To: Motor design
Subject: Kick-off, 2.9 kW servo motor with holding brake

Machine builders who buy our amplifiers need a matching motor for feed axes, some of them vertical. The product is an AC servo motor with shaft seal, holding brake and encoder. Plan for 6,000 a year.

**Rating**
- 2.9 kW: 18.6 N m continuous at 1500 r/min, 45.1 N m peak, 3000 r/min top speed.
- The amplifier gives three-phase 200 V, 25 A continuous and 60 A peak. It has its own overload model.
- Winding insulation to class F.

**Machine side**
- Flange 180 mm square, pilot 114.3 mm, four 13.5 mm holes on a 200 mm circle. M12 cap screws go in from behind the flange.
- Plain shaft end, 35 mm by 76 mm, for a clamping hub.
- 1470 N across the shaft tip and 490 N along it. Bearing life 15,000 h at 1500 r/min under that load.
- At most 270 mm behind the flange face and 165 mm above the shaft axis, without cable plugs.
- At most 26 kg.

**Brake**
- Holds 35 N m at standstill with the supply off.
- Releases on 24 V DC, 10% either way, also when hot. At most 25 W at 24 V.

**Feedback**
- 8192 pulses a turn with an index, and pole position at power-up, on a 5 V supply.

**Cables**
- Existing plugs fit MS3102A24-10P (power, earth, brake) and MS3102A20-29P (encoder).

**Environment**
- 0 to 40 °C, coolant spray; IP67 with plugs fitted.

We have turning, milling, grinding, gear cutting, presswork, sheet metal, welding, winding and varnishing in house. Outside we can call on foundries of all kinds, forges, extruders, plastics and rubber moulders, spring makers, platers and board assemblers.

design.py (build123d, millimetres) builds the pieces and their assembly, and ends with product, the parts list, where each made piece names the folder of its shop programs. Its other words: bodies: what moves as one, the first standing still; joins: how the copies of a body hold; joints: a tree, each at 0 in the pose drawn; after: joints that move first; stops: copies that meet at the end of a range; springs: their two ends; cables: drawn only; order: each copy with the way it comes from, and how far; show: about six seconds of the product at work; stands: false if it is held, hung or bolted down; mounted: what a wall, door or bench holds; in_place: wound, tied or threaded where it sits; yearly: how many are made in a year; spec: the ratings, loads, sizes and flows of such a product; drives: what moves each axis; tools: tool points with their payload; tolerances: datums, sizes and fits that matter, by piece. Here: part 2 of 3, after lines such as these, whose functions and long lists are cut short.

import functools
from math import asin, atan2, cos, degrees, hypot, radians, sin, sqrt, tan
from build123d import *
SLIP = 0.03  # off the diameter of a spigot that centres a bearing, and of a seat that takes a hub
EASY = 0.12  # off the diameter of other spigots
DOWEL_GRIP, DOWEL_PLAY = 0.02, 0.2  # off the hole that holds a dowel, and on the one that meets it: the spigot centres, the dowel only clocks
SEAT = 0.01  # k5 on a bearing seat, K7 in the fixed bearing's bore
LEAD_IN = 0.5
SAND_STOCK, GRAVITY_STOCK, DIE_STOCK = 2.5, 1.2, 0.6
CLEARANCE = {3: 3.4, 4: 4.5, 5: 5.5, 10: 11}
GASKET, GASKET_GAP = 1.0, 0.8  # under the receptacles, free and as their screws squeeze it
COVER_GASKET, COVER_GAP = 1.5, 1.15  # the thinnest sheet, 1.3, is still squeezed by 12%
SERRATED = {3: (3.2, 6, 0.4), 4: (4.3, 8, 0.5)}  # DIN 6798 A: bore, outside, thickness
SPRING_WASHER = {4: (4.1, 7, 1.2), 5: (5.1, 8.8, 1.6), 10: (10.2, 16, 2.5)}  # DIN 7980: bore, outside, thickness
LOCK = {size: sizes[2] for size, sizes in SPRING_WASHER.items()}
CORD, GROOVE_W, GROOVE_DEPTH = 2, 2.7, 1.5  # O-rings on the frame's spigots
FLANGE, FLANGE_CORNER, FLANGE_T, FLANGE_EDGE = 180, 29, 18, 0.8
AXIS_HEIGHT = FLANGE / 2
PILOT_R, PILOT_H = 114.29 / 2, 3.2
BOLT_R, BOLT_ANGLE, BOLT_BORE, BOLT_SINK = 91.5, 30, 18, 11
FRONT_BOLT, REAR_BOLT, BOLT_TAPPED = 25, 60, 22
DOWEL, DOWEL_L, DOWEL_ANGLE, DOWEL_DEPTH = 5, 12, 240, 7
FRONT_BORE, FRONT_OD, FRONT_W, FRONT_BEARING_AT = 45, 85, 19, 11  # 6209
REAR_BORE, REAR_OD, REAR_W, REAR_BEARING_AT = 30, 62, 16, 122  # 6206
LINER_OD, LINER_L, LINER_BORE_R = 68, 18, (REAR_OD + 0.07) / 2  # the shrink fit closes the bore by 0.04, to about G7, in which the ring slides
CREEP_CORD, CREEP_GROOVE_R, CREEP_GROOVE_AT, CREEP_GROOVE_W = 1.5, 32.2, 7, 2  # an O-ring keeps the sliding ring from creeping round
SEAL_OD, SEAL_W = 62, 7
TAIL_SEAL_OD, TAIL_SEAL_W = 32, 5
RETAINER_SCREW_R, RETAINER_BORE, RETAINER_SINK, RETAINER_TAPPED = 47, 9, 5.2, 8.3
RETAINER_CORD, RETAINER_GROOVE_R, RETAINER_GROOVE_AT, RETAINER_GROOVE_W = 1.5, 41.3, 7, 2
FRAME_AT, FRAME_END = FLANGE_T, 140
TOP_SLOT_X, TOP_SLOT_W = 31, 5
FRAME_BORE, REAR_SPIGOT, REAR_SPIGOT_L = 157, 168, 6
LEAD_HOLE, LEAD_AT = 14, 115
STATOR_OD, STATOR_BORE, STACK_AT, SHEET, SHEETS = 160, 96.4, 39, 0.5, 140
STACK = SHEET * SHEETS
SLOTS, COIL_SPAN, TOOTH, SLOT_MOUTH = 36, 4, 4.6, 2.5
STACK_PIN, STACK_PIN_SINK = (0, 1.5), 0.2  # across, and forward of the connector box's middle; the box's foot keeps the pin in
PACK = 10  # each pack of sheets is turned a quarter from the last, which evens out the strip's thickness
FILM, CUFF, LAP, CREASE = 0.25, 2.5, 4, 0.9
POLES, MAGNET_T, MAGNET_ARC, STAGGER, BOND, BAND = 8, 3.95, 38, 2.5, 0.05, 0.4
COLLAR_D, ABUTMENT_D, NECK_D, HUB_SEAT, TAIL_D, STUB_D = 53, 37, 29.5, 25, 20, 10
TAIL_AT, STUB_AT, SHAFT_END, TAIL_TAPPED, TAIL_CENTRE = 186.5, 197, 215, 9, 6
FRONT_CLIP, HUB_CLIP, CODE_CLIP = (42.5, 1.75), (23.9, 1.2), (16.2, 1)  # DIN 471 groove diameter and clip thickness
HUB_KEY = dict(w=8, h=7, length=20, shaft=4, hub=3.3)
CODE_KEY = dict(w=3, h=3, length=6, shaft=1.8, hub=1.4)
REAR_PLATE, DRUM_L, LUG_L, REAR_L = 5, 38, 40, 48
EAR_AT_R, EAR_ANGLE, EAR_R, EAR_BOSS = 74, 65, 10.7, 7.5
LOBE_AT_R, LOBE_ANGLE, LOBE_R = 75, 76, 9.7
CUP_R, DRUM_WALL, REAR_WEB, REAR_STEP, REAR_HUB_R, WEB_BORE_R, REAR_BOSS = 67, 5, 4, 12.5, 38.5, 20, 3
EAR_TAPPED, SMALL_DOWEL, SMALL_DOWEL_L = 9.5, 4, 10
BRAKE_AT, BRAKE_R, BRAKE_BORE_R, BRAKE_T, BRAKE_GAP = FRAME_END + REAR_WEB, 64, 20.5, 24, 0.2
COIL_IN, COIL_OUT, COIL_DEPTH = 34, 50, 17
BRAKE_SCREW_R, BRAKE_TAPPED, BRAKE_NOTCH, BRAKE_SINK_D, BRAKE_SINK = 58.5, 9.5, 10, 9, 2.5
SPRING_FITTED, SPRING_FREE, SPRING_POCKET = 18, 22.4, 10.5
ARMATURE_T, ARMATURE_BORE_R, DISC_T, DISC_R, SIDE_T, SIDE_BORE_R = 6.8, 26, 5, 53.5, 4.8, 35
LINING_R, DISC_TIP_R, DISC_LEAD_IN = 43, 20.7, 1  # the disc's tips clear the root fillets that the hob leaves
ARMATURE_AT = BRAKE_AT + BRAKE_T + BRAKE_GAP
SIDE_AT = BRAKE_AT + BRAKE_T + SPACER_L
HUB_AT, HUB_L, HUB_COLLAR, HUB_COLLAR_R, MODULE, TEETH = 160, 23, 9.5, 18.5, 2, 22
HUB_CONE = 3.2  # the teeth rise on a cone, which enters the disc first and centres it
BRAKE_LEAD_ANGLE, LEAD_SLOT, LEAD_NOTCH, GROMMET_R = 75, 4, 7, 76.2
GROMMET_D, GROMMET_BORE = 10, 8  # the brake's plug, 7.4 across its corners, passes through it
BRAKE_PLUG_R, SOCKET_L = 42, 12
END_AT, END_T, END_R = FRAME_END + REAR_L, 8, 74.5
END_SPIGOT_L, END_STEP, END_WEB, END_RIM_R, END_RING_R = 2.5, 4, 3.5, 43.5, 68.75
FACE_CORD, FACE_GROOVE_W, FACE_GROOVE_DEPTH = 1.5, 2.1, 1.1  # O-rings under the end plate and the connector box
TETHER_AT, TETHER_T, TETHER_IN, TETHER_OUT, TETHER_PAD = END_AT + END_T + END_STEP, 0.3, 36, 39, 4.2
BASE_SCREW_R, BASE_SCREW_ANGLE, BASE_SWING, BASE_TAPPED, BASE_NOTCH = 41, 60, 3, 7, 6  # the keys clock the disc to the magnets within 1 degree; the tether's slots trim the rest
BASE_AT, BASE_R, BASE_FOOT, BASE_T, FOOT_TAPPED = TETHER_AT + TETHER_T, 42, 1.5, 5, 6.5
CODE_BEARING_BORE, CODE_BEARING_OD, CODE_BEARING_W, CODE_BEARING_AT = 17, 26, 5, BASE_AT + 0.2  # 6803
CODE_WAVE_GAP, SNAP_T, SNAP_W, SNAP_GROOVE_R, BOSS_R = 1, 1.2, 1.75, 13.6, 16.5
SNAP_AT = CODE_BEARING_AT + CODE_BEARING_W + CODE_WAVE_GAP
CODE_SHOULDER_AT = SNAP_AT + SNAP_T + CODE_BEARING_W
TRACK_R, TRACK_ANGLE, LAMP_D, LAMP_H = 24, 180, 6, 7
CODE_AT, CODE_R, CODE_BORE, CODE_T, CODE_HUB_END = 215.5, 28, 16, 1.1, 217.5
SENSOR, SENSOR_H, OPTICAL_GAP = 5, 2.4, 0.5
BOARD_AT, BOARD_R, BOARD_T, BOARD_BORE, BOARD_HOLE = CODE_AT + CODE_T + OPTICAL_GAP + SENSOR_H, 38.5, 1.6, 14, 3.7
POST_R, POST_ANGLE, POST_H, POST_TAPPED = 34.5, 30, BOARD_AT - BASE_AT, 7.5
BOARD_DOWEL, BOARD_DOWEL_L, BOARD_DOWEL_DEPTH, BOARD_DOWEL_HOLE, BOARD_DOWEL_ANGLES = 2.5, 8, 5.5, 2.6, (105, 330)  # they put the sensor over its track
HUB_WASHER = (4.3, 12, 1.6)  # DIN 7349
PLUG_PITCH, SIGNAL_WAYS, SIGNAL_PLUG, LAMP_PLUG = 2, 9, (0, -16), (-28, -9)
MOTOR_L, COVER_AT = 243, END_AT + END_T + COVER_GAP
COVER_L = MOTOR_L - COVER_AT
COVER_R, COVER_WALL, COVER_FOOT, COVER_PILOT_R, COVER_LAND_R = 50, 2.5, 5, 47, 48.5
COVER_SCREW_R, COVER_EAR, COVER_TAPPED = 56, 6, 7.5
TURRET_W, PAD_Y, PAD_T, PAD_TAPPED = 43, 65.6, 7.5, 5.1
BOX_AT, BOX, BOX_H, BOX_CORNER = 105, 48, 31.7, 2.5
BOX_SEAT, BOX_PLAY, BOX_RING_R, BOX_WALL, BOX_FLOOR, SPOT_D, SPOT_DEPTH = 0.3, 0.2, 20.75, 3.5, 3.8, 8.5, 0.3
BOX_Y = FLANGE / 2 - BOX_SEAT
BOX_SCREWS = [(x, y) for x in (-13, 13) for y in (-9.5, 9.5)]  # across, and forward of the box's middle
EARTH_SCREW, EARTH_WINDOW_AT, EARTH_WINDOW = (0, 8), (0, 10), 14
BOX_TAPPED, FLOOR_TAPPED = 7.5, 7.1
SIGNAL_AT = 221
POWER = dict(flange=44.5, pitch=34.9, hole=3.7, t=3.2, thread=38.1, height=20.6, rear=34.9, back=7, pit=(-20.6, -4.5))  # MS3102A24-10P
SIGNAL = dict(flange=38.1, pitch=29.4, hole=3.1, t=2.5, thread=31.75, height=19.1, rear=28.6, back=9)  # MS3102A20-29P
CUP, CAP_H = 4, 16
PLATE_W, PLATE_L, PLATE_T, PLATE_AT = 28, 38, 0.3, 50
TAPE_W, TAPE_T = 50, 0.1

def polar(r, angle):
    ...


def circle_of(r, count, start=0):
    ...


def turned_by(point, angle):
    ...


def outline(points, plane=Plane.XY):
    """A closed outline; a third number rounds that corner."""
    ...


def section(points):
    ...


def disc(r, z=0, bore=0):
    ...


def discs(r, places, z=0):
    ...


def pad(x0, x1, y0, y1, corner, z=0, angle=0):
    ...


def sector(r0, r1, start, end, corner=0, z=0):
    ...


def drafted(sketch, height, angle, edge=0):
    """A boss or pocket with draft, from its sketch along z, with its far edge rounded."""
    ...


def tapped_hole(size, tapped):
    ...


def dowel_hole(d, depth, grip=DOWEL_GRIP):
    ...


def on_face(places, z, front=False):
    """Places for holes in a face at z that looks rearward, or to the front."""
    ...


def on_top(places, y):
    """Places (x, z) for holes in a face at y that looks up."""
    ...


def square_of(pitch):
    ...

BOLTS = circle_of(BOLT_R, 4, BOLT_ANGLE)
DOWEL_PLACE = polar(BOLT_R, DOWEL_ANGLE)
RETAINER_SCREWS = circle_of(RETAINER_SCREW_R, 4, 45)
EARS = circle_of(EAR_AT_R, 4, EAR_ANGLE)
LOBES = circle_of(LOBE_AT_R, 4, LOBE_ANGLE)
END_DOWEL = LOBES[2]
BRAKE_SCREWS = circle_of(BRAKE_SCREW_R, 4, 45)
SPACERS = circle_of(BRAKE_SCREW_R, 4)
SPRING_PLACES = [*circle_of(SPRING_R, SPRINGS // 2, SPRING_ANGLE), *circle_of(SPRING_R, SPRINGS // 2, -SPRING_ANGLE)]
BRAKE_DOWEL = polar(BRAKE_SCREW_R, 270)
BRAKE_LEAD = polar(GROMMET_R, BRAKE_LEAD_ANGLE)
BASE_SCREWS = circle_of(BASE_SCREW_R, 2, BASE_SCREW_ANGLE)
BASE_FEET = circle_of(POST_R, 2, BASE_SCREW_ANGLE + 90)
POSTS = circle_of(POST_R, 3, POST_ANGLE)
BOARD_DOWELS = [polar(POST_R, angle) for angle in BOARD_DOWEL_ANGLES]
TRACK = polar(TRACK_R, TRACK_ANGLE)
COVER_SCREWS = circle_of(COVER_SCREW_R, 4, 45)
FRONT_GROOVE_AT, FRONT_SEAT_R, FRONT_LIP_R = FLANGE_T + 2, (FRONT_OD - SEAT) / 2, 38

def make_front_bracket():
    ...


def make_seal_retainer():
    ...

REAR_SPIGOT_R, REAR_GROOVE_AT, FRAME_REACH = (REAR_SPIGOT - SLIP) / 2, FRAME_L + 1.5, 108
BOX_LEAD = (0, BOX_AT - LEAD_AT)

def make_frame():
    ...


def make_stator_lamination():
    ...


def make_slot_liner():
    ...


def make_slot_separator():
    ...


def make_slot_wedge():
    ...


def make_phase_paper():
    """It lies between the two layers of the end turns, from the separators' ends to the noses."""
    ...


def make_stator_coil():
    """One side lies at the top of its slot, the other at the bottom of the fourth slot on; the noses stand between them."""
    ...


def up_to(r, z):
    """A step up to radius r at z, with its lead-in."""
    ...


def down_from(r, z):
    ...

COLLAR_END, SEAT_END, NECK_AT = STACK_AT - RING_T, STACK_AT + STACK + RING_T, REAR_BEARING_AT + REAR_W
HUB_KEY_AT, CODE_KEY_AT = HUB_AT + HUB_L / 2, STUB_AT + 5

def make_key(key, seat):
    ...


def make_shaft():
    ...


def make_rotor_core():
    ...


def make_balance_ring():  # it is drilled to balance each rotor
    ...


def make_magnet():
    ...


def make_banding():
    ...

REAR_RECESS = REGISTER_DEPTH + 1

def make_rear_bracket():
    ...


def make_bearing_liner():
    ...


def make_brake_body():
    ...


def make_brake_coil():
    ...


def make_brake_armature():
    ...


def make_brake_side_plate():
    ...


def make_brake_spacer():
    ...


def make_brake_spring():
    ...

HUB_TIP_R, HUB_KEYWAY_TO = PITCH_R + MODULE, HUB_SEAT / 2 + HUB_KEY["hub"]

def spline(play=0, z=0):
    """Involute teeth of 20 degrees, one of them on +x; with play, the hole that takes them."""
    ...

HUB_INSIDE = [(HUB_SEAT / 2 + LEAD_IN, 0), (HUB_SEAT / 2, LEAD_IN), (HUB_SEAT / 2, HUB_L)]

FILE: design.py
HUB_NOSE = [(HUB_COLLAR_R - LEAD_IN, 0), (HUB_COLLAR_R, LEAD_IN), (HUB_COLLAR_R, HUB_COLLAR), (HUB_TIP_R + 0.3, HUB_COLLAR + HUB_CONE)]


@functools.cache
def make_brake_hub():
    with BuildPart() as hub:
        extrude(spline(), HUB_L, dir=(0, 0, 1))
        revolve(section([*HUB_NOSE, (HUB_NOSE[-1][0], 0)]), mode=Mode.SUBTRACT)
        revolve(section([(0, HUB_L + 1), (HUB_TIP_R - 2, HUB_L + 1), (HUB_TIP_R + 1, HUB_L - 2), (HUB_TIP_R + 1, HUB_L + 2), (0, HUB_L + 2)]), mode=Mode.SUBTRACT)
        revolve(section([(0, 0), *HUB_INSIDE, (0, HUB_L)]), mode=Mode.SUBTRACT)
        Box(HUB_KEYWAY_TO, HUB_KEY["w"], HUB_L, align=(Align.MIN, Align.CENTER, Align.MIN), mode=Mode.SUBTRACT)
    return hub.part


@functools.cache
def make_friction_disc():
    """The carrier lies 0.5 below the linings; its teeth are chamfered on both faces."""
    mouth = [(DISC_TIP_R - 0.2, 0.7 + DISC_LEAD_IN), (DISC_TIP_R + DISC_LEAD_IN, 0.5), (LINING_R - 1, 0.5), (LINING_R, 0), (DISC_R, 0)]
    with BuildPart() as rotor:
        revolve(section([*mouth, *[(r, DISC_T - z) for r, z in reversed(mouth)]]))
        extrude(spline(play=0.05), DISC_T, dir=(0, 0, 1), mode=Mode.SUBTRACT)
    return rotor.part


# ---------------------------------------------------------------- end plate
END_SPIGOT_R, END_TOP, END_REACH, END_BORE_R = CUP_R - EASY / 2, END_T + END_STEP, 88, TAIL_D / 2 + 1
END_PILOT_R, END_UNDER, END_BOSS = COVER_PILOT_R - SLIP, END_T - END_WEB, 4
TAIL_SEAL_AT = 1
END_JOINT = [(62, -END_SPIGOT_L), (END_SPIGOT_R - LEAD_IN, -END_SPIGOT_L), (END_SPIGOT_R, LEAD_IN - END_SPIGOT_L), (END_SPIGOT_R, 0), (END_REACH, 0)]
END_SEAT = [(TAIL_SEAL_OD / 2 + LEAD_IN, TAIL_SEAL_AT), (TAIL_SEAL_OD / 2, TAIL_SEAL_AT + LEAD_IN), (TAIL_SEAL_OD / 2, TAIL_SEAL_AT + TAIL_SEAL_W),
            (END_BORE_R, TAIL_SEAL_AT + TAIL_SEAL_W), (END_BORE_R, END_T + 1)]
END_REAR = [(BASE_SCREW_R - END_BOSS - 1, END_TOP), (END_PILOT_R - LEAD_IN, END_TOP), (END_PILOT_R, END_TOP - LEAD_IN),
            (END_PILOT_R, END_T + COVER_GAP), (COVER_LAND_R, END_T + COVER_GAP), (COVER_LAND_R, END_T), (END_REACH, END_T)]  # the cover stops on the land


def eared(r, ears, blend, z=0):
    """A circle with round ears (places, radius), blended into it."""
    with BuildSketch(Plane.XY.offset(z)) as sketch:
        Circle(r)
        for places, ear in ears:
            with Locations(*places):
                Circle(ear)
        corners = [v for v in sketch.vertices() if sum(abs(hypot(v.X - x, v.Y - y) - size) < 1e-4 for places, size in [([(0, 0)], r), *ears] for x, y in places) > 1]
        fillet(corners, blend)
    return sketch.sketch


def tether_dish():
    """The encoder's tether swings free over it, and its ears lie on two bosses."""
    with BuildSketch(Plane.XY.offset(END_TOP + DIE_STOCK)) as sketch:
        Circle(END_RIM_R)
        with Locations(*BASE_SCREWS):
            Circle(END_BOSS, mode=Mode.SUBTRACT)
        fillet([v for v in sketch.vertices() if abs(hypot(v.X, v.Y) - END_RIM_R) < 1e-4 and abs(v.Y) > 1], 2)
    return sketch.sketch


@functools.cache
def end_plate_casting():
    s = DIE_STOCK
    with BuildPart() as casting:
        add(drafted(eared(END_R, [(EARS, EAR_R), (LOBES, LOBE_R)], 3, -s), END_T + 2 * s, 2, 2))
        revolve(section([(0, -END_SPIGOT_L - s), (END_SPIGOT_R + s - 0.1, -END_SPIGOT_L - s), (END_SPIGOT_R + s + 0.1, -s, 0.8), (END_RING_R + 1, -s),
                         (END_RING_R + 1, END_T + s), (COVER_LAND_R + 1.5, END_T + s, 1), (END_PILOT_R + s, END_T + 2.8, 1), (END_PILOT_R + s - 0.1, END_TOP + s), (0, END_TOP + s)]))
        add(drafted(tether_dish(), -END_STEP - s, 3, 0.8), mode=Mode.SUBTRACT)
        # Hollow toward the brake, with a hub for the dust seal, and bosses behind the tapped holes
        revolve(section([(0, -END_SPIGOT_L - s), (64.1, -END_SPIGOT_L - s), (63.6, END_UNDER, 1), (20.5, END_UNDER, 1), (20.2, TAIL_SEAL_AT, 0.8),
                         (TAIL_SEAL_OD / 2 - s + 0.2, TAIL_SEAL_AT), (TAIL_SEAL_OD / 2 - s - 0.2, TAIL_SEAL_AT + TAIL_SEAL_W - s, 0.8), (END_BORE_R - s + 0.2, TAIL_SEAL_AT + TAIL_SEAL_W - s),
                         (END_BORE_R - s - 0.1, END_T), (0, END_T)]), mode=Mode.SUBTRACT)
        for place in COVER_SCREWS:
            add(drafted(discs(4.8, [place], END_UNDER + 1), -END_SPIGOT_L - (END_UNDER + 1), 3, 0.8))
        for place in BASE_SCREWS:
            add(drafted(discs(END_BOSS, [place], END_UNDER + 1), -3, 3, 0.8))
        feet = casting.edges().filter_by(GeomType.CIRCLE).filter_by_position(Axis.Z, END_UNDER, END_UNDER)
        fillet([edge for edge in feet if 3.5 < edge.radius < 5], 0.5)
    return casting.part


@functools.cache
def make_end_plate():
    with BuildPart() as plate:
        add(end_plate_casting())
        revolve(section([*END_JOINT, (END_REACH, -6), (END_JOINT[0][0], -6)]), mode=Mode.SUBTRACT)
        revolve(section([(0, TAIL_SEAL_AT), *END_SEAT, (0, END_SEAT[-1][1])]), mode=Mode.SUBTRACT)
        revolve(section([*END_REAR, (END_REACH, 16), (END_REAR[0][0], 16)]), mode=Mode.SUBTRACT)
        extrude(disc(END_RING_R + FACE_GROOVE_W / 2, 0, END_RING_R - FACE_GROOVE_W / 2), FACE_GROOVE_DEPTH, mode=Mode.SUBTRACT)
        extrude(discs(CLEARANCE[5] / 2, EARS), END_T, mode=Mode.SUBTRACT)
        extrude(discs((SMALL_DOWEL + DOWEL_PLAY) / 2, [END_DOWEL]), END_T, mode=Mode.SUBTRACT)
        with Locations(*on_face(COVER_SCREWS, END_T)):
            add(tapped_hole(4, COVER_TAPPED), mode=Mode.SUBTRACT)
        with Locations(*on_face(BASE_SCREWS, END_TOP)):
            add(tapped_hole(3, BASE_TAPPED), mode=Mode.SUBTRACT)
    return plate.part


# ---------------------------------------------------------------- encoder
BASE_BORE_R, BOSS_END = CODE_BEARING_OD / 2 + 0.01, CODE_SHOULDER_AT + 0.2 - BASE_AT  # H7
BASE_BORE = [(BASE_BORE_R + LEAD_IN, BOSS_END), (BASE_BORE_R, BOSS_END - LEAD_IN), (BASE_BORE_R, LEAD_IN), (BASE_BORE_R + LEAD_IN, 0)]
SNAP_GROOVE = (SNAP_GROOVE_R, SNAP_AT - BASE_AT, SNAP_T + 0.1)
BASE_REBATE_R, BASE_REBATE = BASE_R - 2.5, BASE_FOOT + 0.3  # where the gate is faced off


def arc_slot(r, middle, swing, width, z):
    with BuildSketch(Plane.XY.offset(z)) as sketch:
        SlotArc(CenterArc((0, 0), r, middle - swing, 2 * swing, mode=Mode.PRIVATE), width)
    return sketch.sketch


@functools.cache
def make_encoder_tether():
    """A flat ring: two slotted ears for the end plate, and between them two pads for the encoder's feet."""
    ears = [BASE_SCREW_ANGLE, BASE_SCREW_ANGLE + 180]
    with BuildPart() as tether:
        with BuildSketch() as blank:
            add(disc(TETHER_OUT, 0, TETHER_IN))
            add(discs(TETHER_PAD, BASE_FEET))
            for angle in ears:
                add(arc_slot(BASE_SCREW_R, angle, BASE_SWING, 2 * TETHER_PAD, 0))
            fillet([v for v in blank.vertices() if min(abs(hypot(v.X, v.Y) - r) for r in (TETHER_IN, TETHER_OUT)) < 1e-4 and abs(v.Y) > 1], 2)
            add(discs(CLEARANCE[3] / 2, BASE_FEET), mode=Mode.SUBTRACT)
            for angle in ears:
                add(arc_slot(BASE_SCREW_R, angle, BASE_SWING, CLEARANCE[3] + 0.2, 0), mode=Mode.SUBTRACT)
        extrude(amount=TETHER_T)
    return tether.part


@functools.cache
def encoder_base_casting():
    s = DIE_STOCK
    with BuildPart() as casting:
        revolve(section([(0, BASE_FOOT), (BASE_R, BASE_FOOT), (BASE_R - 0.2, BASE_T, 0.5), (0, BASE_T)]))
        # The wall round the disc, open where the lamp's leads leave
        for start in (12, 132, 252):
            add(drafted(sector(CODE_R + 1.7, CODE_R + 5, TRACK_ANGLE + start - 4, TRACK_ANGLE + start + 100, 1.3, BASE_T), 8, 3))
        for place in [*POSTS, *BOARD_DOWELS]:
            add(drafted(discs(3.9, [place], BASE_T), POST_H + s - BASE_T, 2))
        add(drafted(discs(LAMP_D / 2 + 2, [TRACK], BASE_T), 2.5, 3))
        add(drafted(disc(BOSS_R + 0.3, BASE_T), BOSS_END - BASE_T, 2))
        plate = casting.faces().filter_by(Plane.XY).filter_by_position(Axis.Z, BASE_T, BASE_T).sort_by(SortBy.AREA)[-1]
        fillet([edge for foot in plate.inner_wires() for edge in foot.edges()], 0.6)
        # Feet hold the plate clear of the tether
        for r, place in [(BOSS_R, (0, 0)), *[(3.6, foot) for foot in BASE_FEET]]:
            add(drafted(discs(r, [place], BASE_FOOT), -BASE_FOOT - s, 5))
        underside = casting.faces().filter_by(Plane.XY).filter_by_position(Axis.Z, BASE_FOOT, BASE_FOOT)[0]
        fillet([edge for foot in underside.inner_wires() for edge in foot.edges()], 0.6)
        revolve(section([(0, -s), (BASE_BORE_R - s + 0.1, -s), (BASE_BORE_R - s - 0.1, BASE_FOOT), (BASE_BORE_R - s + 0.4, BOSS_END), (0, BOSS_END)]), mode=Mode.SUBTRACT)
        for place in BASE_SCREWS:
            add(drafted(discs(BASE_NOTCH + 0.25, [place], BASE_T), BASE_FOOT - BASE_T, 4), mode=Mode.SUBTRACT)
    return casting.part


@functools.cache
def make_encoder_base():
    with BuildPart() as base:
        add(encoder_base_casting())
        extrude(disc(BASE_R), -2, mode=Mode.SUBTRACT)
        extrude(disc(BASE_R, POST_H), 2, mode=Mode.SUBTRACT)
        revolve(section([(BASE_REBATE_R - 0.6, BASE_FOOT), (BASE_REBATE_R, BASE_REBATE), (BASE_R + 1, BASE_REBATE), (BASE_R + 1, BASE_FOOT)]), mode=Mode.SUBTRACT)
        revolve(section([(0, BOSS_END), *BASE_BORE, (0, 0)]), mode=Mode.SUBTRACT)
        extrude(disc(*SNAP_GROOVE[:2]), SNAP_GROOVE[2], mode=Mode.SUBTRACT)
        extrude(discs(LAMP_D / 2 + 0.05, [TRACK], BASE_T), 3, mode=Mode.SUBTRACT)
        with Locations(*on_face(POSTS, POST_H)):
            add(tapped_hole(3, POST_TAPPED), mode=Mode.SUBTRACT)
        with Locations(*on_face(BOARD_DOWELS, POST_H)):
            add(dowel_hole(BOARD_DOWEL, BOARD_DOWEL_DEPTH), mode=Mode.SUBTRACT)
        with Locations(*on_face(BASE_FEET, 0, front=True)):
            add(tapped_hole(3, FOOT_TAPPED), mode=Mode.SUBTRACT)
    return base.part


CODE_HUB_L, CODE_SEAT, CODE_SHOULDER, CODE_JOURNAL_R = CODE_HUB_END - STUB_AT, CODE_AT - STUB_AT, CODE_SHOULDER_AT - STUB_AT, (CODE_BEARING_BORE + SEAT) / 2
CODE_HUB_NOSE = [*up_to(CODE_JOURNAL_R, 0), (CODE_JOURNAL_R, CODE_SHOULDER), (9.7, CODE_SHOULDER), (9.7, CODE_SEAT - 2), (14, CODE_SEAT - 2), (14, CODE_SEAT)]
CODE_HUB_TAIL = [(CODE_BORE / 2 - 0.03, CODE_SEAT), *down_from(CODE_BORE / 2 - 0.03, CODE_HUB_L)]
CODE_HUB_BORE = [(STUB_D / 2 + LEAD_IN, 0), (STUB_D / 2, LEAD_IN), (STUB_D / 2, CODE_HUB_L)]
CODE_CLIP_GROOVE = (CODE_CLIP[0] / 2, CODE_BEARING_AT - CODE_CLIP[1] - STUB_AT, CODE_CLIP[1] + 0.1)
CODE_KEYWAY_TO = STUB_D / 2 + CODE_KEY["hub"]


@functools.cache
def make_encoder_hub():
    """It stops on the shaft's shoulder. The disc is centred on it under a microscope, and bonded with its index over the keyway."""
    r, z, width = CODE_CLIP_GROOVE
    with BuildPart() as hub:
        revolve(section([*CODE_HUB_NOSE, *CODE_HUB_TAIL, *CODE_HUB_BORE[::-1]]))
        extrude(disc(r + 3, z, r), width, mode=Mode.SUBTRACT)
        Box(CODE_KEYWAY_TO, CODE_KEY["w"], CODE_HUB_L, align=(Align.MIN, Align.CENTER, Align.MIN), mode=Mode.SUBTRACT)
    return hub.part


@functools.cache
def make_code_disc():
    with BuildPart() as glass:
        extrude(disc(CODE_R, 0, CODE_BORE / 2), CODE_T)
    return glass.part


LAMP_PIN_Z, LAMP_PIN_END, LAMP_PINS = 3.6, 6, (-1, 1)


@functools.cache
def make_encoder_lamp():
    with BuildPart() as lamp:
        revolve(section([(0, 0), (LAMP_D / 2, 0), (LAMP_D / 2, LAMP_H - 2), (2.3, LAMP_H - 2), (2.3, LAMP_H, 1.8), (0, LAMP_H)]))
        with Locations(*[(0, y, LAMP_PIN_Z) for y in LAMP_PINS]):
            Box(LAMP_PIN_END, 0.6, 0.6, align=(Align.MIN, Align.CENTER, Align.CENTER))
    return lamp.part


@functools.cache
def make_encoder_board():
    with BuildPart() as board:
        extrude(disc(BOARD_R, 0, BOARD_BORE / 2), BOARD_T)
        extrude(discs(BOARD_HOLE / 2, POSTS), BOARD_T, mode=Mode.SUBTRACT)
        extrude(discs(BOARD_DOWEL_HOLE / 2, BOARD_DOWELS), BOARD_T, mode=Mode.SUBTRACT)
        extrude(discs(BASE_NOTCH, BASE_SCREWS), BOARD_T, mode=Mode.SUBTRACT)  # a key reaches the tether's screws
    return board.part


@functools.cache
def make_optical_sensor():
    with BuildPart() as chip:
        Box(SENSOR, SENSOR, SENSOR_H - 0.8, align=(Align.CENTER, Align.CENTER, Align.MAX))
        Box(SENSOR - 1.5, SENSOR - 1.5, SENSOR_H, align=(Align.CENTER, Align.CENTER, Align.MAX))  # its reticle
    return chip.part


HEADER_H, PLUG_FLOOR, PLUG_H = 6, 1.5, 7


def plug_outline(ways, play=0, z=0):
    """JST PH, with the rib that keys it."""
    half = (ways - 1) * PLUG_PITCH / 2 + 1.2 + play
    return outline([(-half, -1.6 - play), (half, -1.6 - play), (half, 1.2 + play), (0.6 + play, 1.2 + play), (0.6 + play, 1.8 + play), (-0.6 - play, 1.8 + play), (-0.6 - play, 1.2 + play),
                    (-half, 1.2 + play)], Plane.XY.offset(z))


@functools.cache
def make_header(ways):
    with BuildPart() as header:
        Box((ways - 1) * PLUG_PITCH + 3.9, 4.5, HEADER_H, align=(Align.CENTER, Align.CENTER, Align.MIN))
        extrude(plug_outline(ways, 0, PLUG_FLOOR), HEADER_H, mode=Mode.SUBTRACT)
    return header.part


def make_inline_socket():
    with BuildPart() as socket:
        Box(PLUG_PITCH + 3.9, 4.5, SOCKET_L, align=(Align.CENTER, Align.CENTER, Align.MAX))
        extrude(plug_outline(2, 0, PLUG_FLOOR - HEADER_H), HEADER_H, mode=Mode.SUBTRACT)
    return socket.part


@functools.cache
def make_plug(ways):
    with BuildPart() as plug:
        extrude(plug_outline(ways), PLUG_H)
        with Locations((0, 0, PLUG_H)):
            Box((ways - 1) * PLUG_PITCH + 3.8, 4.5, 1.5, align=(Align.CENTER, Align.CENTER, Align.MAX))
    return plug.part


# ---------------------------------------------------------------- encoder cover
COVER_MOUTH = [(COVER_PILOT_R + LEAD_IN, 0), (COVER_PILOT_R, LEAD_IN), (COVER_PILOT_R, END_STEP - 0.5), (COVER_PILOT_R - 2, END_STEP - 0.5)]
SIGNAL_Z, SIGNAL_HOLE = SIGNAL_AT - COVER_AT, SIGNAL["rear"] + 0.4
SIGNAL_SCREWS = [(x, SIGNAL_Z + z) for x, z in square_of(SIGNAL["pitch"])]


def keyhole(r, width, top, corner, z=0, ears=0):
    """A circle with the turret on top."""
    with BuildSketch(Plane.XY.offset(z)) as sketch:
        Circle(r)
        with Locations((0, top / 2)):
            Rectangle(width, top)
        if ears:
            with PolarLocations(COVER_SCREW_R - 5, 4, 45):
                SlotCenterToCenter(10, 2 * ears)
        fillet([v for v in sketch.vertices() if abs(v.Y) > 1 and (abs(hypot(v.X, v.Y) - r) < 1e-4 or abs(v.Y - top) < 1e-4)], corner)
    return sketch.sketch


def cover_foot(top, z=0):
    return keyhole(COVER_R + 2, TURRET_W + 4, top, 3, z, COVER_EAR)


@functools.cache
def encoder_cover_casting():
    s, top = DIE_STOCK, PAD_Y + 1.1
    with BuildPart() as casting:
        add(drafted(keyhole(COVER_R, TURRET_W, top, 3.5, -s), COVER_L + s, 1, 2.2))
        add(drafted(cover_foot(top, -s), COVER_FOOT + s, 1, 0.8))
        add(drafted(keyhole(COVER_PILOT_R - 0.3, TURRET_W - 2 * COVER_WALL, PAD_Y - PAD_T + 0.6, 3, -s), COVER_L + s - COVER_WALL, 1.4, 1.2), mode=Mode.SUBTRACT)
    return casting.part


@functools.cache
def make_encoder_cover():
    with BuildPart() as cover:
        add(encoder_cover_casting())
        extrude(disc(END_R), -2, mode=Mode.SUBTRACT)
        revolve(section([(0, 0), *COVER_MOUTH, (0, COVER_MOUTH[-1][1])]), mode=Mode.SUBTRACT)
        with Locations((0, PAD_Y, 0)):
            Box(2 * COVER_R, 4, COVER_L, align=(Align.CENTER, Align.MIN, Align.MIN), mode=Mode.SUBTRACT)
        extrude(discs(CLEARANCE[4] / 2, COVER_SCREWS), COVER_FOOT, mode=Mode.SUBTRACT)
        with Locations(*on_top([(0, SIGNAL_Z)], PAD_Y)):
            Cylinder(SIGNAL_HOLE / 2, PAD_T + 1.5, align=(Align.CENTER, Align.CENTER, Align.MAX), mode=Mode.SUBTRACT)
        with Locations(*on_top(SIGNAL_SCREWS, PAD_Y)):  # blind, so that no thread passes the gasket
            add(tapped_hole(3, PAD_TAPPED), mode=Mode.SUBTRACT)
    return cover.part


@functools.cache
def make_cover_gasket():
    with BuildPart() as gasket:
        extrude(cover_foot(PAD_Y), COVER_GASKET)
        extrude(keyhole(COVER_LAND_R + 0.3, TURRET_W - 2 * COVER_WALL, PAD_Y - PAD_T + 0.6, 3), COVER_GASKET, mode=Mode.SUBTRACT)
        extrude(discs(CLEARANCE[4] / 2, COVER_SCREWS), COVER_GASKET, mode=Mode.SUBTRACT)
    return gasket.part


# ---------------------------------------------------------------- connector box: z is up, y points to the front
BOX_DRAFT, BOX_BOSS = 1.4, 3.4
BOX_HOLES = [(EARTH_WINDOW_AT, EARTH_WINDOW), (BOX_LEAD, LEAD_HOLE)]
POWER_SCREWS = square_of(POWER["pitch"])


def box_room():
    """The opening at the top, with a boss in each corner."""
    half = BOX / 2 - BOX_H * tan(radians(BOX_DRAFT)) - BOX_WALL
    boss = POWER["pitch"] / 2 - BOX_BOSS
    corner = [(half, boss, 2.2), (boss, boss, 3.3), (boss, half, 2.2)]
    return outline([turned_by(p, 90 * k) for k in range(4) for p in corner], Plane.XY.offset(BOX_H + DIE_STOCK))


@functools.cache
def connector_box_casting():
    s = DIE_STOCK
    with BuildPart() as casting:
        add(drafted(pad(-BOX / 2, BOX / 2, -BOX / 2, BOX / 2, BOX_CORNER, -s), BOX_H + 2 * s, BOX_DRAFT, 1.5))
        add(drafted(box_room(), BOX_FLOOR - BOX_H - s, 1.7, 0.8), mode=Mode.SUBTRACT)
        for place, d in BOX_HOLES:
            add(drafted(discs(d / 2 + 0.25, [place], BOX_FLOOR), -BOX_FLOOR - s, 4), mode=Mode.SUBTRACT)
        for x, y in POWER_SCREWS:  # the corners are cored from both ends
            add(drafted(discs(2.9, [(1.07 * x, 1.07 * y)], -s), BOX_H - 12, 2.2, 0.8), mode=Mode.SUBTRACT)
            add(drafted(discs(1.25, [(x, y)], BOX_H + s), -BOX_TAPPED, 2), mode=Mode.SUBTRACT)
    return casting.part


@functools.cache
def make_connector_box():
    with BuildPart() as box:
        add(connector_box_casting())
        extrude(disc(BOX), -2, mode=Mode.SUBTRACT)
        extrude(disc(BOX, BOX_H), 2, mode=Mode.SUBTRACT)
        extrude(disc(BOX_RING_R + FACE_GROOVE_W / 2, 0, BOX_RING_R - FACE_GROOVE_W / 2), FACE_GROOVE_DEPTH, mode=Mode.SUBTRACT)
        extrude(discs(CLEARANCE[4] / 2, BOX_SCREWS), BOX_FLOOR, mode=Mode.SUBTRACT)
        extrude(discs(SPOT_D / 2, BOX_SCREWS, BOX_FLOOR - SPOT_DEPTH), 2, mode=Mode.SUBTRACT)
        with Locations(*on_face(POWER_SCREWS, BOX_H)):
            add(tapped_hole(3, BOX_TAPPED), mode=Mode.SUBTRACT)
    return box.part


def flat_gasket(size, corner, holes):
    with BuildSketch() as sketch:
        RectangleRounded(size, size, corner)
        for place, d in holes:
            with Locations(place):
                Circle(d / 2, mode=Mode.SUBTRACT)
    return sketch.sketch


def receptacle_holes(kind):
    return [((0, 0), kind["rear"] + 0.2), *[(p, 3.1) for p in square_of(kind["pitch"])]]

def receptacle_gasket(kind):
    with BuildPart() as gasket:
        extrude(flat_gasket(kind["flange"] + 0.5, 4, receptacle_holes(kind)), GASKET)
    return gasket.part


@functools.cache
def make_power_gasket():
    return receptacle_gasket(POWER)


@functools.cache
def make_signal_gasket():
    return receptacle_gasket(SIGNAL)


BUSH_L, BUSH_BORE, BUSH_RIM = 13, 11, 1.5


@functools.cache
def make_lead_bush():
    r = LEAD_HOLE / 2 + 0.1
    with BuildPart() as bush:
        revolve(section([(BUSH_BORE / 2, -BUSH_L), (r - 0.6, -BUSH_L), (r, 1.2 - BUSH_L), (r, 0), (r + 0.7, 0), (r + 0.7, BUSH_RIM, 0.5), (BUSH_BORE / 2 + 0.15, BUSH_RIM, 0.8)]))
    return bush.part


@functools.cache
def make_rating_plate():
    with BuildPart() as plate:
        extrude(pad(-PLATE_W / 2, PLATE_W / 2, -PLATE_L / 2, PLATE_L / 2, 1.5), PLATE_T)
    return plate.part


# ---------------------------------------------------------------- bought parts
# Seen from the plug, the letters run clockwise from the key, which points to the front
POWER_PINS = [polar(9.2, 60 - 60 * k) for k in range(6)] + [(0, 0)]  # insert 24-10: A to F, and G in the middle
SIGNAL_PINS = [polar(9.8, 75 - 30 * k) for k in range(12)] + [polar(4.6, 90 - 72 * k) for k in range(5)]  # insert 20-29: A to M outside, N to T inside
POWER_PIN, SIGNAL_PIN = 3.6, 1.6


def make_receptacle(kind, pins, pin):
    """Shell and insert, with the key in its mouth; z = 0 is the flange's underside."""
    r, t, top = kind["thread"] / 2, kind["t"], kind["t"] + kind["height"]
    with BuildPart() as shell:
        extrude(flat_gasket(kind["flange"], 4, [(p, kind["hole"]) for p in square_of(kind["pitch"])]), t)
        fillet(shell.faces().sort_by(Axis.Z)[-1].outer_wire().edges(), 0.6)
        revolve(section([(0, -kind["back"]), (kind["rear"] / 2 - LEAD_IN, -kind["back"]), (kind["rear"] / 2, LEAD_IN - kind["back"]), (kind["rear"] / 2, t), (r + 0.3, t), (r + 0.3, t + 1.2),
                         (r - 0.9, t + 1.6), (r - 0.9, t + 2.6), (r, t + 3.4), (r, top - 1), (r - 1, top), (0, top)]))
        extrude(disc(r - 2.6, t + 5), top, mode=Mode.SUBTRACT)
        extrude(pad(-1, 1, r - 4, r - 2, 0.4, t + 5), kind["height"] - 6)
        extrude(discs(pin / 2 - 0.02, pins, -kind["back"]), top, mode=Mode.SUBTRACT)
        if "pit" in kind:
            extrude(discs(0.9, [kind["pit"]], t), -1, mode=Mode.SUBTRACT)
    return shell.part


def make_contact(kind, pin):
    """A pin with its solder cup."""
    tip, end = kind["t"] + kind["height"] - 3, -kind["back"] - CUP
    with BuildPart() as contact:
        revolve(section([(0, end), (0.7 * pin, end), (0.7 * pin, -kind["back"]), (pin / 2, -kind["back"]), (pin / 2, tip, 0.4 * pin), (0, tip)]))
    return contact.part


def make_cap(kind):
    """z = 0 lies on the receptacle's rim."""
    r = kind["thread"] / 2
    with BuildPart() as cap:
        revolve(section([(0, 0), (r - 0.02, 0), (r - 0.02, 1.5 - CAP_H), (r + 0.3, 1 - CAP_H), (r + 0.8, 1 - CAP_H), (r + 0.9, -0.3, 0.6), (r + 2.3, -0.3, 0.4), (r + 2.3, 1, 0.6), (0, 1)]))
    return cap.part


def make_plate_tape():
    """It lies across the flat between the two slots, over the rating plate."""
    with BuildPart() as tape:
        Box(2 * TOP_SLOT_X - TOP_SLOT_W, TAPE_W, TAPE_T, align=(Align.CENTER, Align.CENTER, Align.MIN))
        Box(PLATE_W + 1, PLATE_L + 1, PLATE_T + TAPE_T, align=(Align.CENTER, Align.CENTER, Align.MIN))
        add(make_rating_plate(), mode=Mode.SUBTRACT)
    return tape.part


def make_bearing(bore, outside, width, corner=1):
    """Inner ring, and outer ring with its balls and seals."""
    r0, r1 = bore / 2, outside / 2
    middle, ball, land, rim = (r0 + r1) / 2, 0.3 * (r1 - r0), r0 + 0.3 * (r1 - r0), r1 - 0.3 * (r1 - r0)
    with BuildPart() as inner:
        revolve(section([(r0, 0, corner), (land, 0), (land, width), (r0, width, corner)]))
        with Locations((0, 0, width / 2)):
            Torus(middle, ball + 0.03, mode=Mode.SUBTRACT)
    with BuildPart() as outer:
        revolve(section([(land + 0.03, 0.6), (rim, 0.6), (rim, 0), (r1, 0, corner), (r1, width, corner), (rim, width), (rim, width - 0.6), (land + 0.03, width - 0.6), (land + 0.03, width - 1.6),
                         (rim, width - 1.6), (rim, 1.6), (land + 0.03, 1.6)]))
        with Locations(*[(x, y, width / 2) for x, y in circle_of(middle, 9, 10)]):
            Sphere(ball)
    return inner.part, outer.part


def make_lip_seal(bore, outside, width):
    """Form A of DIN 3760; its open side, with the garter spring, is at z = 0."""
    r0, r1 = bore / 2, outside / 2
    f = (r1 - r0) / 8.5
    with BuildPart() as seal:
        revolve(section([(r1 + 0.1, 0.3), (r1 + 0.1, width - 0.5), (r1 - 0.4, width), (r0 + 1.2 * f, width), (r0 + 0.8 * f, width / 2), (r0 - 0.2, 1.8 * f), (r0 + 0.8 * f, 0.6), (r0 + 3.4 * f, 0.6, 0.5 * f),
                         (r0 + 3.4 * f, 2.8 * f), (r0 + 2.8 * f, width - 2 * f), (r1 - 2.4 * f, width - 2 * f), (r1 - 2.4 * f, 0, 0.4 * f), (r1 - 0.2, 0)]))
    return seal.part


def make_circlip(groove_d, t, width):
    """DIN 471."""
    r = groove_d / 2
    with BuildPart() as clip:
        with BuildSketch():
            with Locations((-width / 4, 0)):
                Circle(r + 0.75 * width)
            with Locations(*[(r + 0.6 * width, side * 0.9 * width) for side in (-1, 1)]):
                Circle(0.7 * width)
                Circle(0.26 * width, mode=Mode.SUBTRACT)
            Circle(r, mode=Mode.SUBTRACT)
            Rectangle(2 * r, 0.5 * width, align=(Align.MIN, Align.CENTER), mode=Mode.SUBTRACT)
        extrude(amount=t)
    return clip.part


def make_snap_ring():
    with BuildPart() as ring:
        extrude(disc(SNAP_GROOVE_R, 0, SNAP_GROOVE_R - SNAP_W), SNAP_T)
        Box(CODE_BEARING_OD, 4, SNAP_T, align=(Align.MIN, Align.CENTER, Align.MIN), mode=Mode.SUBTRACT)
    return ring.part


WAVE_GAP, WAVE_PRESS = FRAME_END - REAR_BEARING_AT - REAR_W, 0.2


def make_wave_washer(r0, r1, t, gap):
    """Four waves, drawn a little into the bearing that they press."""
    steps, rise = 48, gap + WAVE_PRESS - t
    with BuildPart() as washer:
        for half in (0, steps // 2):
            cuts = []
            for k in range(half, half + steps // 2 + 1):
                z = rise * (1 + cos(radians(4 * 360 * k / steps))) / 2
                cuts.append(outline([(r0, z), (r1, z), (r1, z + t), (r0, z + t)], Plane.XZ.rotated((0, 0, 360 * k / steps))))
            loft(cuts, ruled=True)
    return washer.part


def make_o_ring(bore, cord):
    with BuildPart() as ring:
        Torus((bore + cord) / 2, cord / 2)
    return ring.part


def make_socket_screw(size, length):
    """ISO 4762."""
    head, key = {3: (5.5, 2.5), 4: (7, 3), 5: (8.5, 4), 10: (16, 8)}[size]
    tip = min(0.12 * size, 0.6)
    with BuildPart() as screw:
        revolve(section([(0, -length), (size / 2 - tip, -length), (size / 2, tip - length), (size / 2, 0), (head / 2, 0), (head / 2, 0.9 * size), (head / 2 - 0.09 * size, size), (0, size)]))
        with BuildSketch(Plane.XY.offset(size)):
            RegularPolygon(key / 2, 6, major_radius=False)
        extrude(amount=-0.55 * size, mode=Mode.SUBTRACT)
    return screw.part


def make_pan_screw(size, length):
    """ISO 7045."""
    head, high = {3: (5.6, 2.4), 4: (8, 3.1)}[size]
    with BuildPart() as screw:
        revolve(section([(0, -length), (0.38 * size, -length), (size / 2, 0.12 * size - length), (size / 2, 0), (head / 2, 0), (head / 2, high, 0.55 * high), (0, high)]))
        with BuildSketch(Plane.XY.offset(high)):
            Rectangle(size, 0.22 * size)
            Rectangle(0.22 * size, size)
        extrude(amount=-0.6 * high, mode=Mode.SUBTRACT)
    return screw.part


def make_washer(bore, outside, t, split=False):
    with BuildPart() as washer:
        extrude(disc(outside / 2, 0, bore / 2), t)
        if split:
            Box(outside, 0.6, t, align=(Align.MIN, Align.CENTER, Align.MIN), mode=Mode.SUBTRACT)
    return washer.part


def make_serrated_washer(bore, outside, t):
    """DIN 6798 A, with its teeth pressed flat."""
    with BuildPart() as washer:
        extrude(disc(outside / 2, 0, bore / 2), t)
        with PolarLocations(outside / 2, 10):
            Box(0.2 * outside, 0.3, t, align=(Align.CENTER, Align.CENTER, Align.MIN), mode=Mode.SUBTRACT)
    return washer.part


def make_dowel(d, length):
    """ISO 2338."""
    with BuildPart() as pin:
        extrude(disc(d / 2), length)
        chamfer(pin.edges().filter_by(GeomType.CIRCLE), d / 10)
    return pin.part


LUG_T, LUG_BARREL, LUG_TOP = 0.8, 6.8, 9


def make_earth_lug():
    """A ring terminal with its barrel bent upright."""
    with BuildPart() as lug:
        extrude(disc(4), LUG_T)
        extrude(pad(0, LUG_BARREL + 1.3, -1.5, 1.5, 0.5), LUG_T)
        extrude(discs(1.1, [(LUG_BARREL, 0)]), LUG_TOP)
        extrude(discs(2.5, [(LUG_BARREL, 0)], 5), LUG_TOP - 5)
        extrude(disc(2.15), LUG_T, mode=Mode.SUBTRACT)
    return lug.part


def make_grommet():
    r, bore, wall = GROMMET_D / 2, GROMMET_BORE / 2, REAR_STEP - REAR_RECESS
    with BuildPart() as grommet:
        revolve(section([(bore, -1.2, 0.8), (r + 0.5, -1.2, 0.4), (r + 0.5, 0), (r + 0.1, 0), (r + 0.1, wall + 0.4), (r - 0.3, wall + 1), (bore, wall + 1)]))
    return grommet.part


# ---------------------------------------------------------------- places
MOTOR = Location(Plane((0, 0, AXIS_HEIGHT), x_dir=(-1, 0, 0), z_dir=(0, 1, 0)))
POWER_Y, SIGNAL_Y = BOX_Y + BOX_H + GASKET_GAP, PAD_Y + GASKET_GAP
WASHER_M3, SQUEEZE = 0.5, (GASKET - GASKET_GAP) / 2


def at(depth, place=(0, 0), turn=0, front=False):
    """On or beside the axis; a screw put in from the front has front=True."""
    return MOTOR * Location((*place, depth), (180 * front, 0, turn))


def above(depth, height, place=(0, 0), turn=0):
    """Upright on top of the motor; place is across and forward."""
    return MOTOR * Location((0, height, depth), (-90, 0, 0)) * Location((*place, 0), turn)


def by_brake_plug(out, along, depth):
    """From the axis toward the brake's leads, and across."""
    return (*turned_by((out, along), BRAKE_LEAD_ANGLE), depth)


PLUG_OUT = PLUG_FLOOR - HEADER_H + PLUG_H
SOCKET_MOUTH, SOCKET_AT = (SOCKET_L - PLUG_OUT) / 2, SIDE_AT + SIDE_T + 2.25
BRAKE_SOCKET = at(SOCKET_AT, turn=BRAKE_LEAD_ANGLE) * Location((BRAKE_PLUG_R, SOCKET_MOUTH, 0), (-90, 0, 0))


def magnet_places(pole):
    return [at(STACK_AT + row * STACK / 2, turn=360 * k / POLES + row * STAGGER) for row in (0, 1) for k in range(pole, POLES, 2)]


if __name__ == "__main__":
    front_inner, front_outer = make_bearing(FRONT_BORE, FRONT_OD, FRONT_W)
    rear_inner, rear_outer = make_bearing(REAR_BORE, REAR_OD, REAR_W)
    code_inner, code_outer = make_bearing(CODE_BEARING_BORE, CODE_BEARING_OD, CODE_BEARING_W, 0.3)
    front_bolt, rear_bolt = make_socket_screw(10, FRONT_BOLT), make_socket_screw(10, REAR_BOLT)
    serrated = {size: make_serrated_washer(*sizes) for size, sizes in SERRATED.items()}
    lock = {size: make_washer(*sizes, split=True) for size, sizes in SPRING_WASHER.items()}
    retainer_screw, brake_screw, side_screw, end_screw = (make_socket_screw(5, length) for length in (10, 30, 25, 16))
    cover_screw, box_screw, base_screw = make_socket_screw(4, 12), make_socket_screw(4, 10), make_socket_screw(3, 6)
    tether_screw, short_screw, long_screw, washer = make_pan_screw(3, 6), make_pan_screw(3, 8), make_pan_screw(3, 10), make_washer(3.2, 7, WASHER_M3)
    dowel, small_dowel, board_dowel = make_dowel(DOWEL, DOWEL_L), make_dowel(SMALL_DOWEL, SMALL_DOWEL_L), make_dowel(BOARD_DOWEL, BOARD_DOWEL_L)
    power_contact, signal_contact = make_contact(POWER, POWER_PIN), make_contact(SIGNAL, SIGNAL_PIN)
    slot_angles = [360 * k / SLOTS for k in range(SLOTS)]
    flanges = [(BOX_AT, POWER_Y + POWER["t"], p) for p in POWER_SCREWS] + [(SIGNAL_AT, SIGNAL_Y + SIGNAL["t"], p) for p in square_of(SIGNAL["pitch"])]
    assembly = Compound(children=[
        at(FRAME_AT) * make_frame(),  # Frame-1
        at(0) * make_front_bracket(),  # Front bracket-1
        at(0) * make_seal_retainer(),  # Seal retainer-1
        at(0) * make_lip_seal(FRONT_BORE, SEAL_OD, SEAL_W),  # Shaft seal-1
        at(RETAINER_GROOVE_AT + RETAINER_GROOVE_W / 2) * make_o_ring(FRONT_OD - 2 * RETAINER_CORD, RETAINER_CORD),  # Retainer O-ring-1
        *[at(RETAINER_SINK - PILOT_H, p, 15, front=True) * retainer_screw for p in RETAINER_SCREWS],  # Retainer screw
        *[at(BOLT_SINK, p, front=True) * front_bolt for p in BOLTS],  # Front bolt
        at(FRAME_AT - DOWEL_L + DOWEL_DEPTH, DOWEL_PLACE) * dowel,  # Frame dowel-1
        at(FRAME_END - DOWEL_DEPTH, DOWEL_PLACE) * dowel,  # Frame dowel-2
        above(BOX_AT, BOX_Y - STACK_PIN_SINK - DOWEL_L, STACK_PIN) * dowel,  # Stack pin-1
        at(FRONT_GROOVE_AT + GROOVE_W / 2) * make_o_ring(FRAME_BORE - 2 * GROOVE_DEPTH, CORD),  # Front O-ring-1
        at(FRAME_AT + REAR_GROOVE_AT + GROOVE_W / 2) * make_o_ring(REAR_SPIGOT - 2 * GROOVE_DEPTH, CORD),  # Rear O-ring-1
        *[at(STACK_AT + k * SHEET, turn=90 * (k // PACK)) * make_stator_lamination() for k in range(SHEETS)],  # Stator lamination
        *[at(STACK_AT - CUFF, turn=a) * make_slot_liner() for a in slot_angles],  # Slot liner
        *[at(STACK_AT, turn=a) * make_stator_coil() for a in slot_angles],  # Stator coil
        *[at(STACK_AT - CUFF, turn=a) * make_slot_separator() for a in slot_angles],  # Slot separator
        *[at(STACK_AT - CUFF, turn=a) * make_slot_wedge() for a in slot_angles],  # Slot wedge
        *[at(z, front=front) * make_phase_paper() for z, front in ((STACK_AT - CUFF, True), (STACK_AT + STACK + CUFF, False))],  # Phase paper
        at(0) * make_shaft(),  # Shaft-1
        at(STACK_AT) * make_rotor_core(),  # Rotor core-1
        *[at(z) * make_balance_ring() for z in (COLLAR_END, STACK_AT + STACK)],  # Balance ring
        *[place * make_magnet() for place in magnet_places(0)],  # North magnet
        *[place * make_magnet() for place in magnet_places(1)],  # South magnet
        at(STACK_AT) * make_banding(),  # Banding-1
        at(FRONT_BEARING_AT) * front_inner,  # Front bearing inner ring-1
        at(FRONT_BEARING_AT) * front_outer,  # Front bearing outer ring-1
        at(FRONT_BEARING_AT - FRONT_CLIP[1]) * make_circlip(*FRONT_CLIP, 4.7),  # Bearing circlip-1
        at(REAR_BEARING_AT) * rear_inner,  # Rear bearing inner ring-1
        at(REAR_BEARING_AT) * rear_outer,  # Rear bearing outer ring-1
        at(FRAME_END - WAVE_GAP - WAVE_PRESS) * make_wave_washer(25.7, 30.7, 0.6, WAVE_GAP),  # Wave washer-1
        at(FRAME_END - LINER_L) * make_bearing_liner(),  # Bearing liner-1
        at(FRAME_END - LINER_L + CREEP_GROOVE_AT + CREEP_GROOVE_W / 2) * make_o_ring(REAR_OD - 0.5, CREEP_CORD),  # Creep O-ring-1
        at(FRAME_END) * make_rear_bracket(),  # Rear bracket-1
        *[at(FRAME_END + LUG_L, p, 270) * lock[10] for p in BOLTS],  # Spring washer
        *[at(FRAME_END + LUG_L + LOCK[10], p) * rear_bolt for p in BOLTS],  # Rear bolt
        at(FRAME_END + REAR_RECESS, BRAKE_LEAD) * make_grommet(),  # Brake lead grommet-1
        at(BRAKE_AT - SMALL_DOWEL_L / 2, BRAKE_DOWEL) * small_dowel,  # Small dowel-1
        at(END_AT - SMALL_DOWEL_L / 2, END_DOWEL) * small_dowel,  # Small dowel-2
        at(BRAKE_AT) * make_brake_body(),  # Brake body-1
        at(BRAKE_AT + BRAKE_T - COIL_DEPTH) * make_brake_coil(),  # Brake coil-1
        *[at(ARMATURE_AT - SPRING_FITTED, p) * make_brake_spring() for p in SPRING_PLACES],  # Brake spring
        at(ARMATURE_AT) * make_brake_armature(),  # Brake armature-1
        at(ARMATURE_AT + ARMATURE_T) * make_friction_disc(),  # Friction disc-1
        *[at(BRAKE_AT + BRAKE_T, p) * make_brake_spacer() for p in SPACERS],  # Brake spacer
        at(SIDE_AT) * make_brake_side_plate(),  # Brake side plate-1
        *[at(z, p) * lock[5] for z, places in ((SIDE_AT + SIDE_T, SPACERS), (BRAKE_AT + BRAKE_T - BRAKE_SINK, BRAKE_SCREWS)) for p in places],  # Brake washer
        *[at(SIDE_AT + SIDE_T + LOCK[5], p) * side_screw for p in SPACERS],  # Side plate screw
        *[at(BRAKE_AT + BRAKE_T - BRAKE_SINK + LOCK[5], p) * brake_screw for p in BRAKE_SCREWS],  # Brake screw
        BRAKE_SOCKET * make_inline_socket(),  # Brake socket-1
        BRAKE_SOCKET * Location((0, 0, PLUG_FLOOR - HEADER_H)) * make_plug(2),  # Brake plug-1
        at(HUB_KEY_AT) * make_key(HUB_KEY, HUB_SEAT),  # Hub key-1
        at(HUB_AT) * make_brake_hub(),  # Brake hub-1
        at(HUB_AT + HUB_L, turn=180) * make_circlip(*HUB_CLIP, 3),  # Hub circlip-1
        at(END_AT) * make_end_plate(),  # End plate-1
        at(END_AT + FACE_GROOVE_DEPTH - FACE_CORD / 2) * make_o_ring(2 * END_RING_R - FACE_CORD, FACE_CORD),  # End O-ring-1
        at(END_AT + TAIL_SEAL_AT) * make_lip_seal(TAIL_D, TAIL_SEAL_OD, TAIL_SEAL_W),  # Dust seal-1
        *[at(END_AT + END_T, p) * end_screw for p in EARS],  # End plate screw
        at(BASE_AT) * make_encoder_base(),  # Encoder base-1
        at(TETHER_AT) * make_encoder_tether(),  # Encoder tether-1
        *[at(TETHER_AT, p, front=True) * tether_screw for p in BASE_FEET],  # Tether screw
        *[at(BASE_AT, p) * washer for p in BASE_SCREWS],  # Base washer
        *[at(BASE_AT + WASHER_M3, p) * base_screw for p in BASE_SCREWS],  # Base screw
        at(BASE_AT + BASE_T, TRACK, TRACK_ANGLE) * make_encoder_lamp(),  # Encoder lamp-1
        at(CODE_KEY_AT) * make_key(CODE_KEY, STUB_D),  # Encoder key-1
        at(STUB_AT) * make_encoder_hub(),  # Encoder hub-1
        *[at(z) * code_inner for z in (CODE_BEARING_AT, SNAP_AT + SNAP_T)],  # Encoder bearing inner ring
        *[at(z) * code_outer for z in (CODE_BEARING_AT, SNAP_AT + SNAP_T)],  # Encoder bearing outer ring
        at(SNAP_AT, turn=90) * make_snap_ring(),  # Encoder snap ring-1
        at(SNAP_AT - CODE_WAVE_GAP - WAVE_PRESS) * make_wave_washer(11.1, 12.85, 0.15, CODE_WAVE_GAP),  # Encoder wave washer-1
        at(CODE_BEARING_AT - CODE_CLIP[1], turn=180) * make_circlip(*CODE_CLIP, 2.3),  # Encoder circlip-1
        at(CODE_AT) * make_code_disc(),  # Code disc-1
        at(CODE_HUB_END) * make_washer(*HUB_WASHER),  # Hub washer-1
        at(CODE_HUB_END + HUB_WASHER[2]) * cover_screw,  # Hub screw-1
        *[at(BOARD_AT - BOARD_DOWEL_DEPTH, p) * board_dowel for p in BOARD_DOWELS],  # Board dowel
        at(BOARD_AT) * make_encoder_board(),  # Encoder board-1
        at(BOARD_AT, TRACK) * make_optical_sensor(),  # Optical sensor-1
        at(BOARD_AT + BOARD_T, SIGNAL_PLUG) * make_header(SIGNAL_WAYS),  # Signal header-1
        at(BOARD_AT + BOARD_T + PLUG_FLOOR, SIGNAL_PLUG) * make_plug(SIGNAL_WAYS),  # Signal plug-1
        at(BOARD_AT + BOARD_T, LAMP_PLUG, 90) * make_header(2),  # Lamp header-1
        at(BOARD_AT + BOARD_T + PLUG_FLOOR, LAMP_PLUG, 90) * make_plug(2),  # Lamp plug-1
        *[at(BOARD_AT + BOARD_T, p) * short_screw for p in POSTS],  # Board screw
        at(END_AT + END_T - (COVER_GASKET - COVER_GAP) / 2) * make_cover_gasket(),  # Cover gasket-1
        at(COVER_AT) * make_encoder_cover(),  # Encoder cover-1
        *[at(COVER_AT + COVER_FOOT, p) * cover_screw for p in COVER_SCREWS],  # Cover screw
        above(SIGNAL_AT, PAD_Y - SQUEEZE) * make_signal_gasket(),  # Signal gasket-1
        above(SIGNAL_AT, SIGNAL_Y) * make_receptacle(SIGNAL, SIGNAL_PINS, SIGNAL_PIN),  # Signal receptacle-1
        *[above(SIGNAL_AT, SIGNAL_Y, p) * signal_contact for p in SIGNAL_PINS],  # Signal contact
        above(SIGNAL_AT, SIGNAL_Y + SIGNAL["t"] + SIGNAL["height"]) * make_cap(SIGNAL),  # Signal cap-1
        above(BOX_AT, BOX_Y + FACE_GROOVE_DEPTH - FACE_CORD / 2) * make_o_ring(2 * BOX_RING_R - FACE_CORD, FACE_CORD),  # Box O-ring-1
        above(BOX_AT, BOX_Y) * make_connector_box(),  # Connector box-1
        *[above(BOX_AT, BOX_Y + BOX_FLOOR - SPOT_DEPTH, p) * serrated[4] for p in BOX_SCREWS],  # Box washer
        *[above(BOX_AT, BOX_Y + BOX_FLOOR - SPOT_DEPTH + SERRATED[4][2], p) * box_screw for p in BOX_SCREWS],  # Box screw
        above(BOX_AT, BOX_Y + BOX_FLOOR, BOX_LEAD) * make_lead_bush(),  # Lead bush-1
        above(BOX_AT, BOX_Y, EARTH_SCREW, 90) * make_earth_lug(),  # Earth lug-1
        above(BOX_AT, BOX_Y + LUG_T, EARTH_SCREW) * lock[4],  # Earth washer-1
        above(BOX_AT, BOX_Y + LUG_T + LOCK[4], EARTH_SCREW) * make_pan_screw(4, 8),  # Earth screw-1
        above(BOX_AT, BOX_Y + BOX_H - SQUEEZE) * make_power_gasket(),  # Power gasket-1
        above(BOX_AT, POWER_Y) * make_receptacle(POWER, POWER_PINS, POWER_PIN),  # Power receptacle-1
        *[above(BOX_AT, POWER_Y, p) * power_contact for p in POWER_PINS],  # Power contact
        above(BOX_AT, POWER_Y + POWER["t"] + POWER["height"]) * make_cap(POWER),  # Power cap-1
        *[above(depth, y, p) * serrated[3] for depth, y, p in flanges],  # Receptacle washer
        *[above(depth, y + SERRATED[3][2], p, 30) * long_screw for depth, y, p in flanges[:4]],  # Power screw
        *[above(depth, y + SERRATED[3][2], p, 30) * short_screw for depth, y, p in flanges[4:]],  # Signal screw
        above(PLATE_AT, FLANGE / 2) * make_rating_plate(),  # Rating plate-1
        above(PLATE_AT, FLANGE / 2) * make_plate_tape(),  # Plate tape-1
    ])


# ---------------------------------------------------------------- product
FRONT, REAR, UP = [0, -1, 0], [0, 1, 0], [0, 0, 1]
BLACK, STEEL, DARK_STEEL, RUBBER, LAMINATE = "#26262a paint", "steel", "blackened steel", "black rubber", "#efe6c8 plastic"


def world(x, y, depth):
    return [-x, depth, AXIS_HEIGHT + y]


def copies(name, count, first=1):
    return [f"{name}-{k}" for k in range(first, first + count)]


def put(names, way, travel):
    return {"put": [names] if isinstance(names, str) else names, "from": way, "travel": travel}


def group(name, first, *steps):
    return {"group": name, "steps": [{"put": [first]}, *steps]}


def made(name, material, finish, **more):
    return {name: {"folder": name.lower().replace(" ", "_"), "material": material, "finish": finish, **more}}
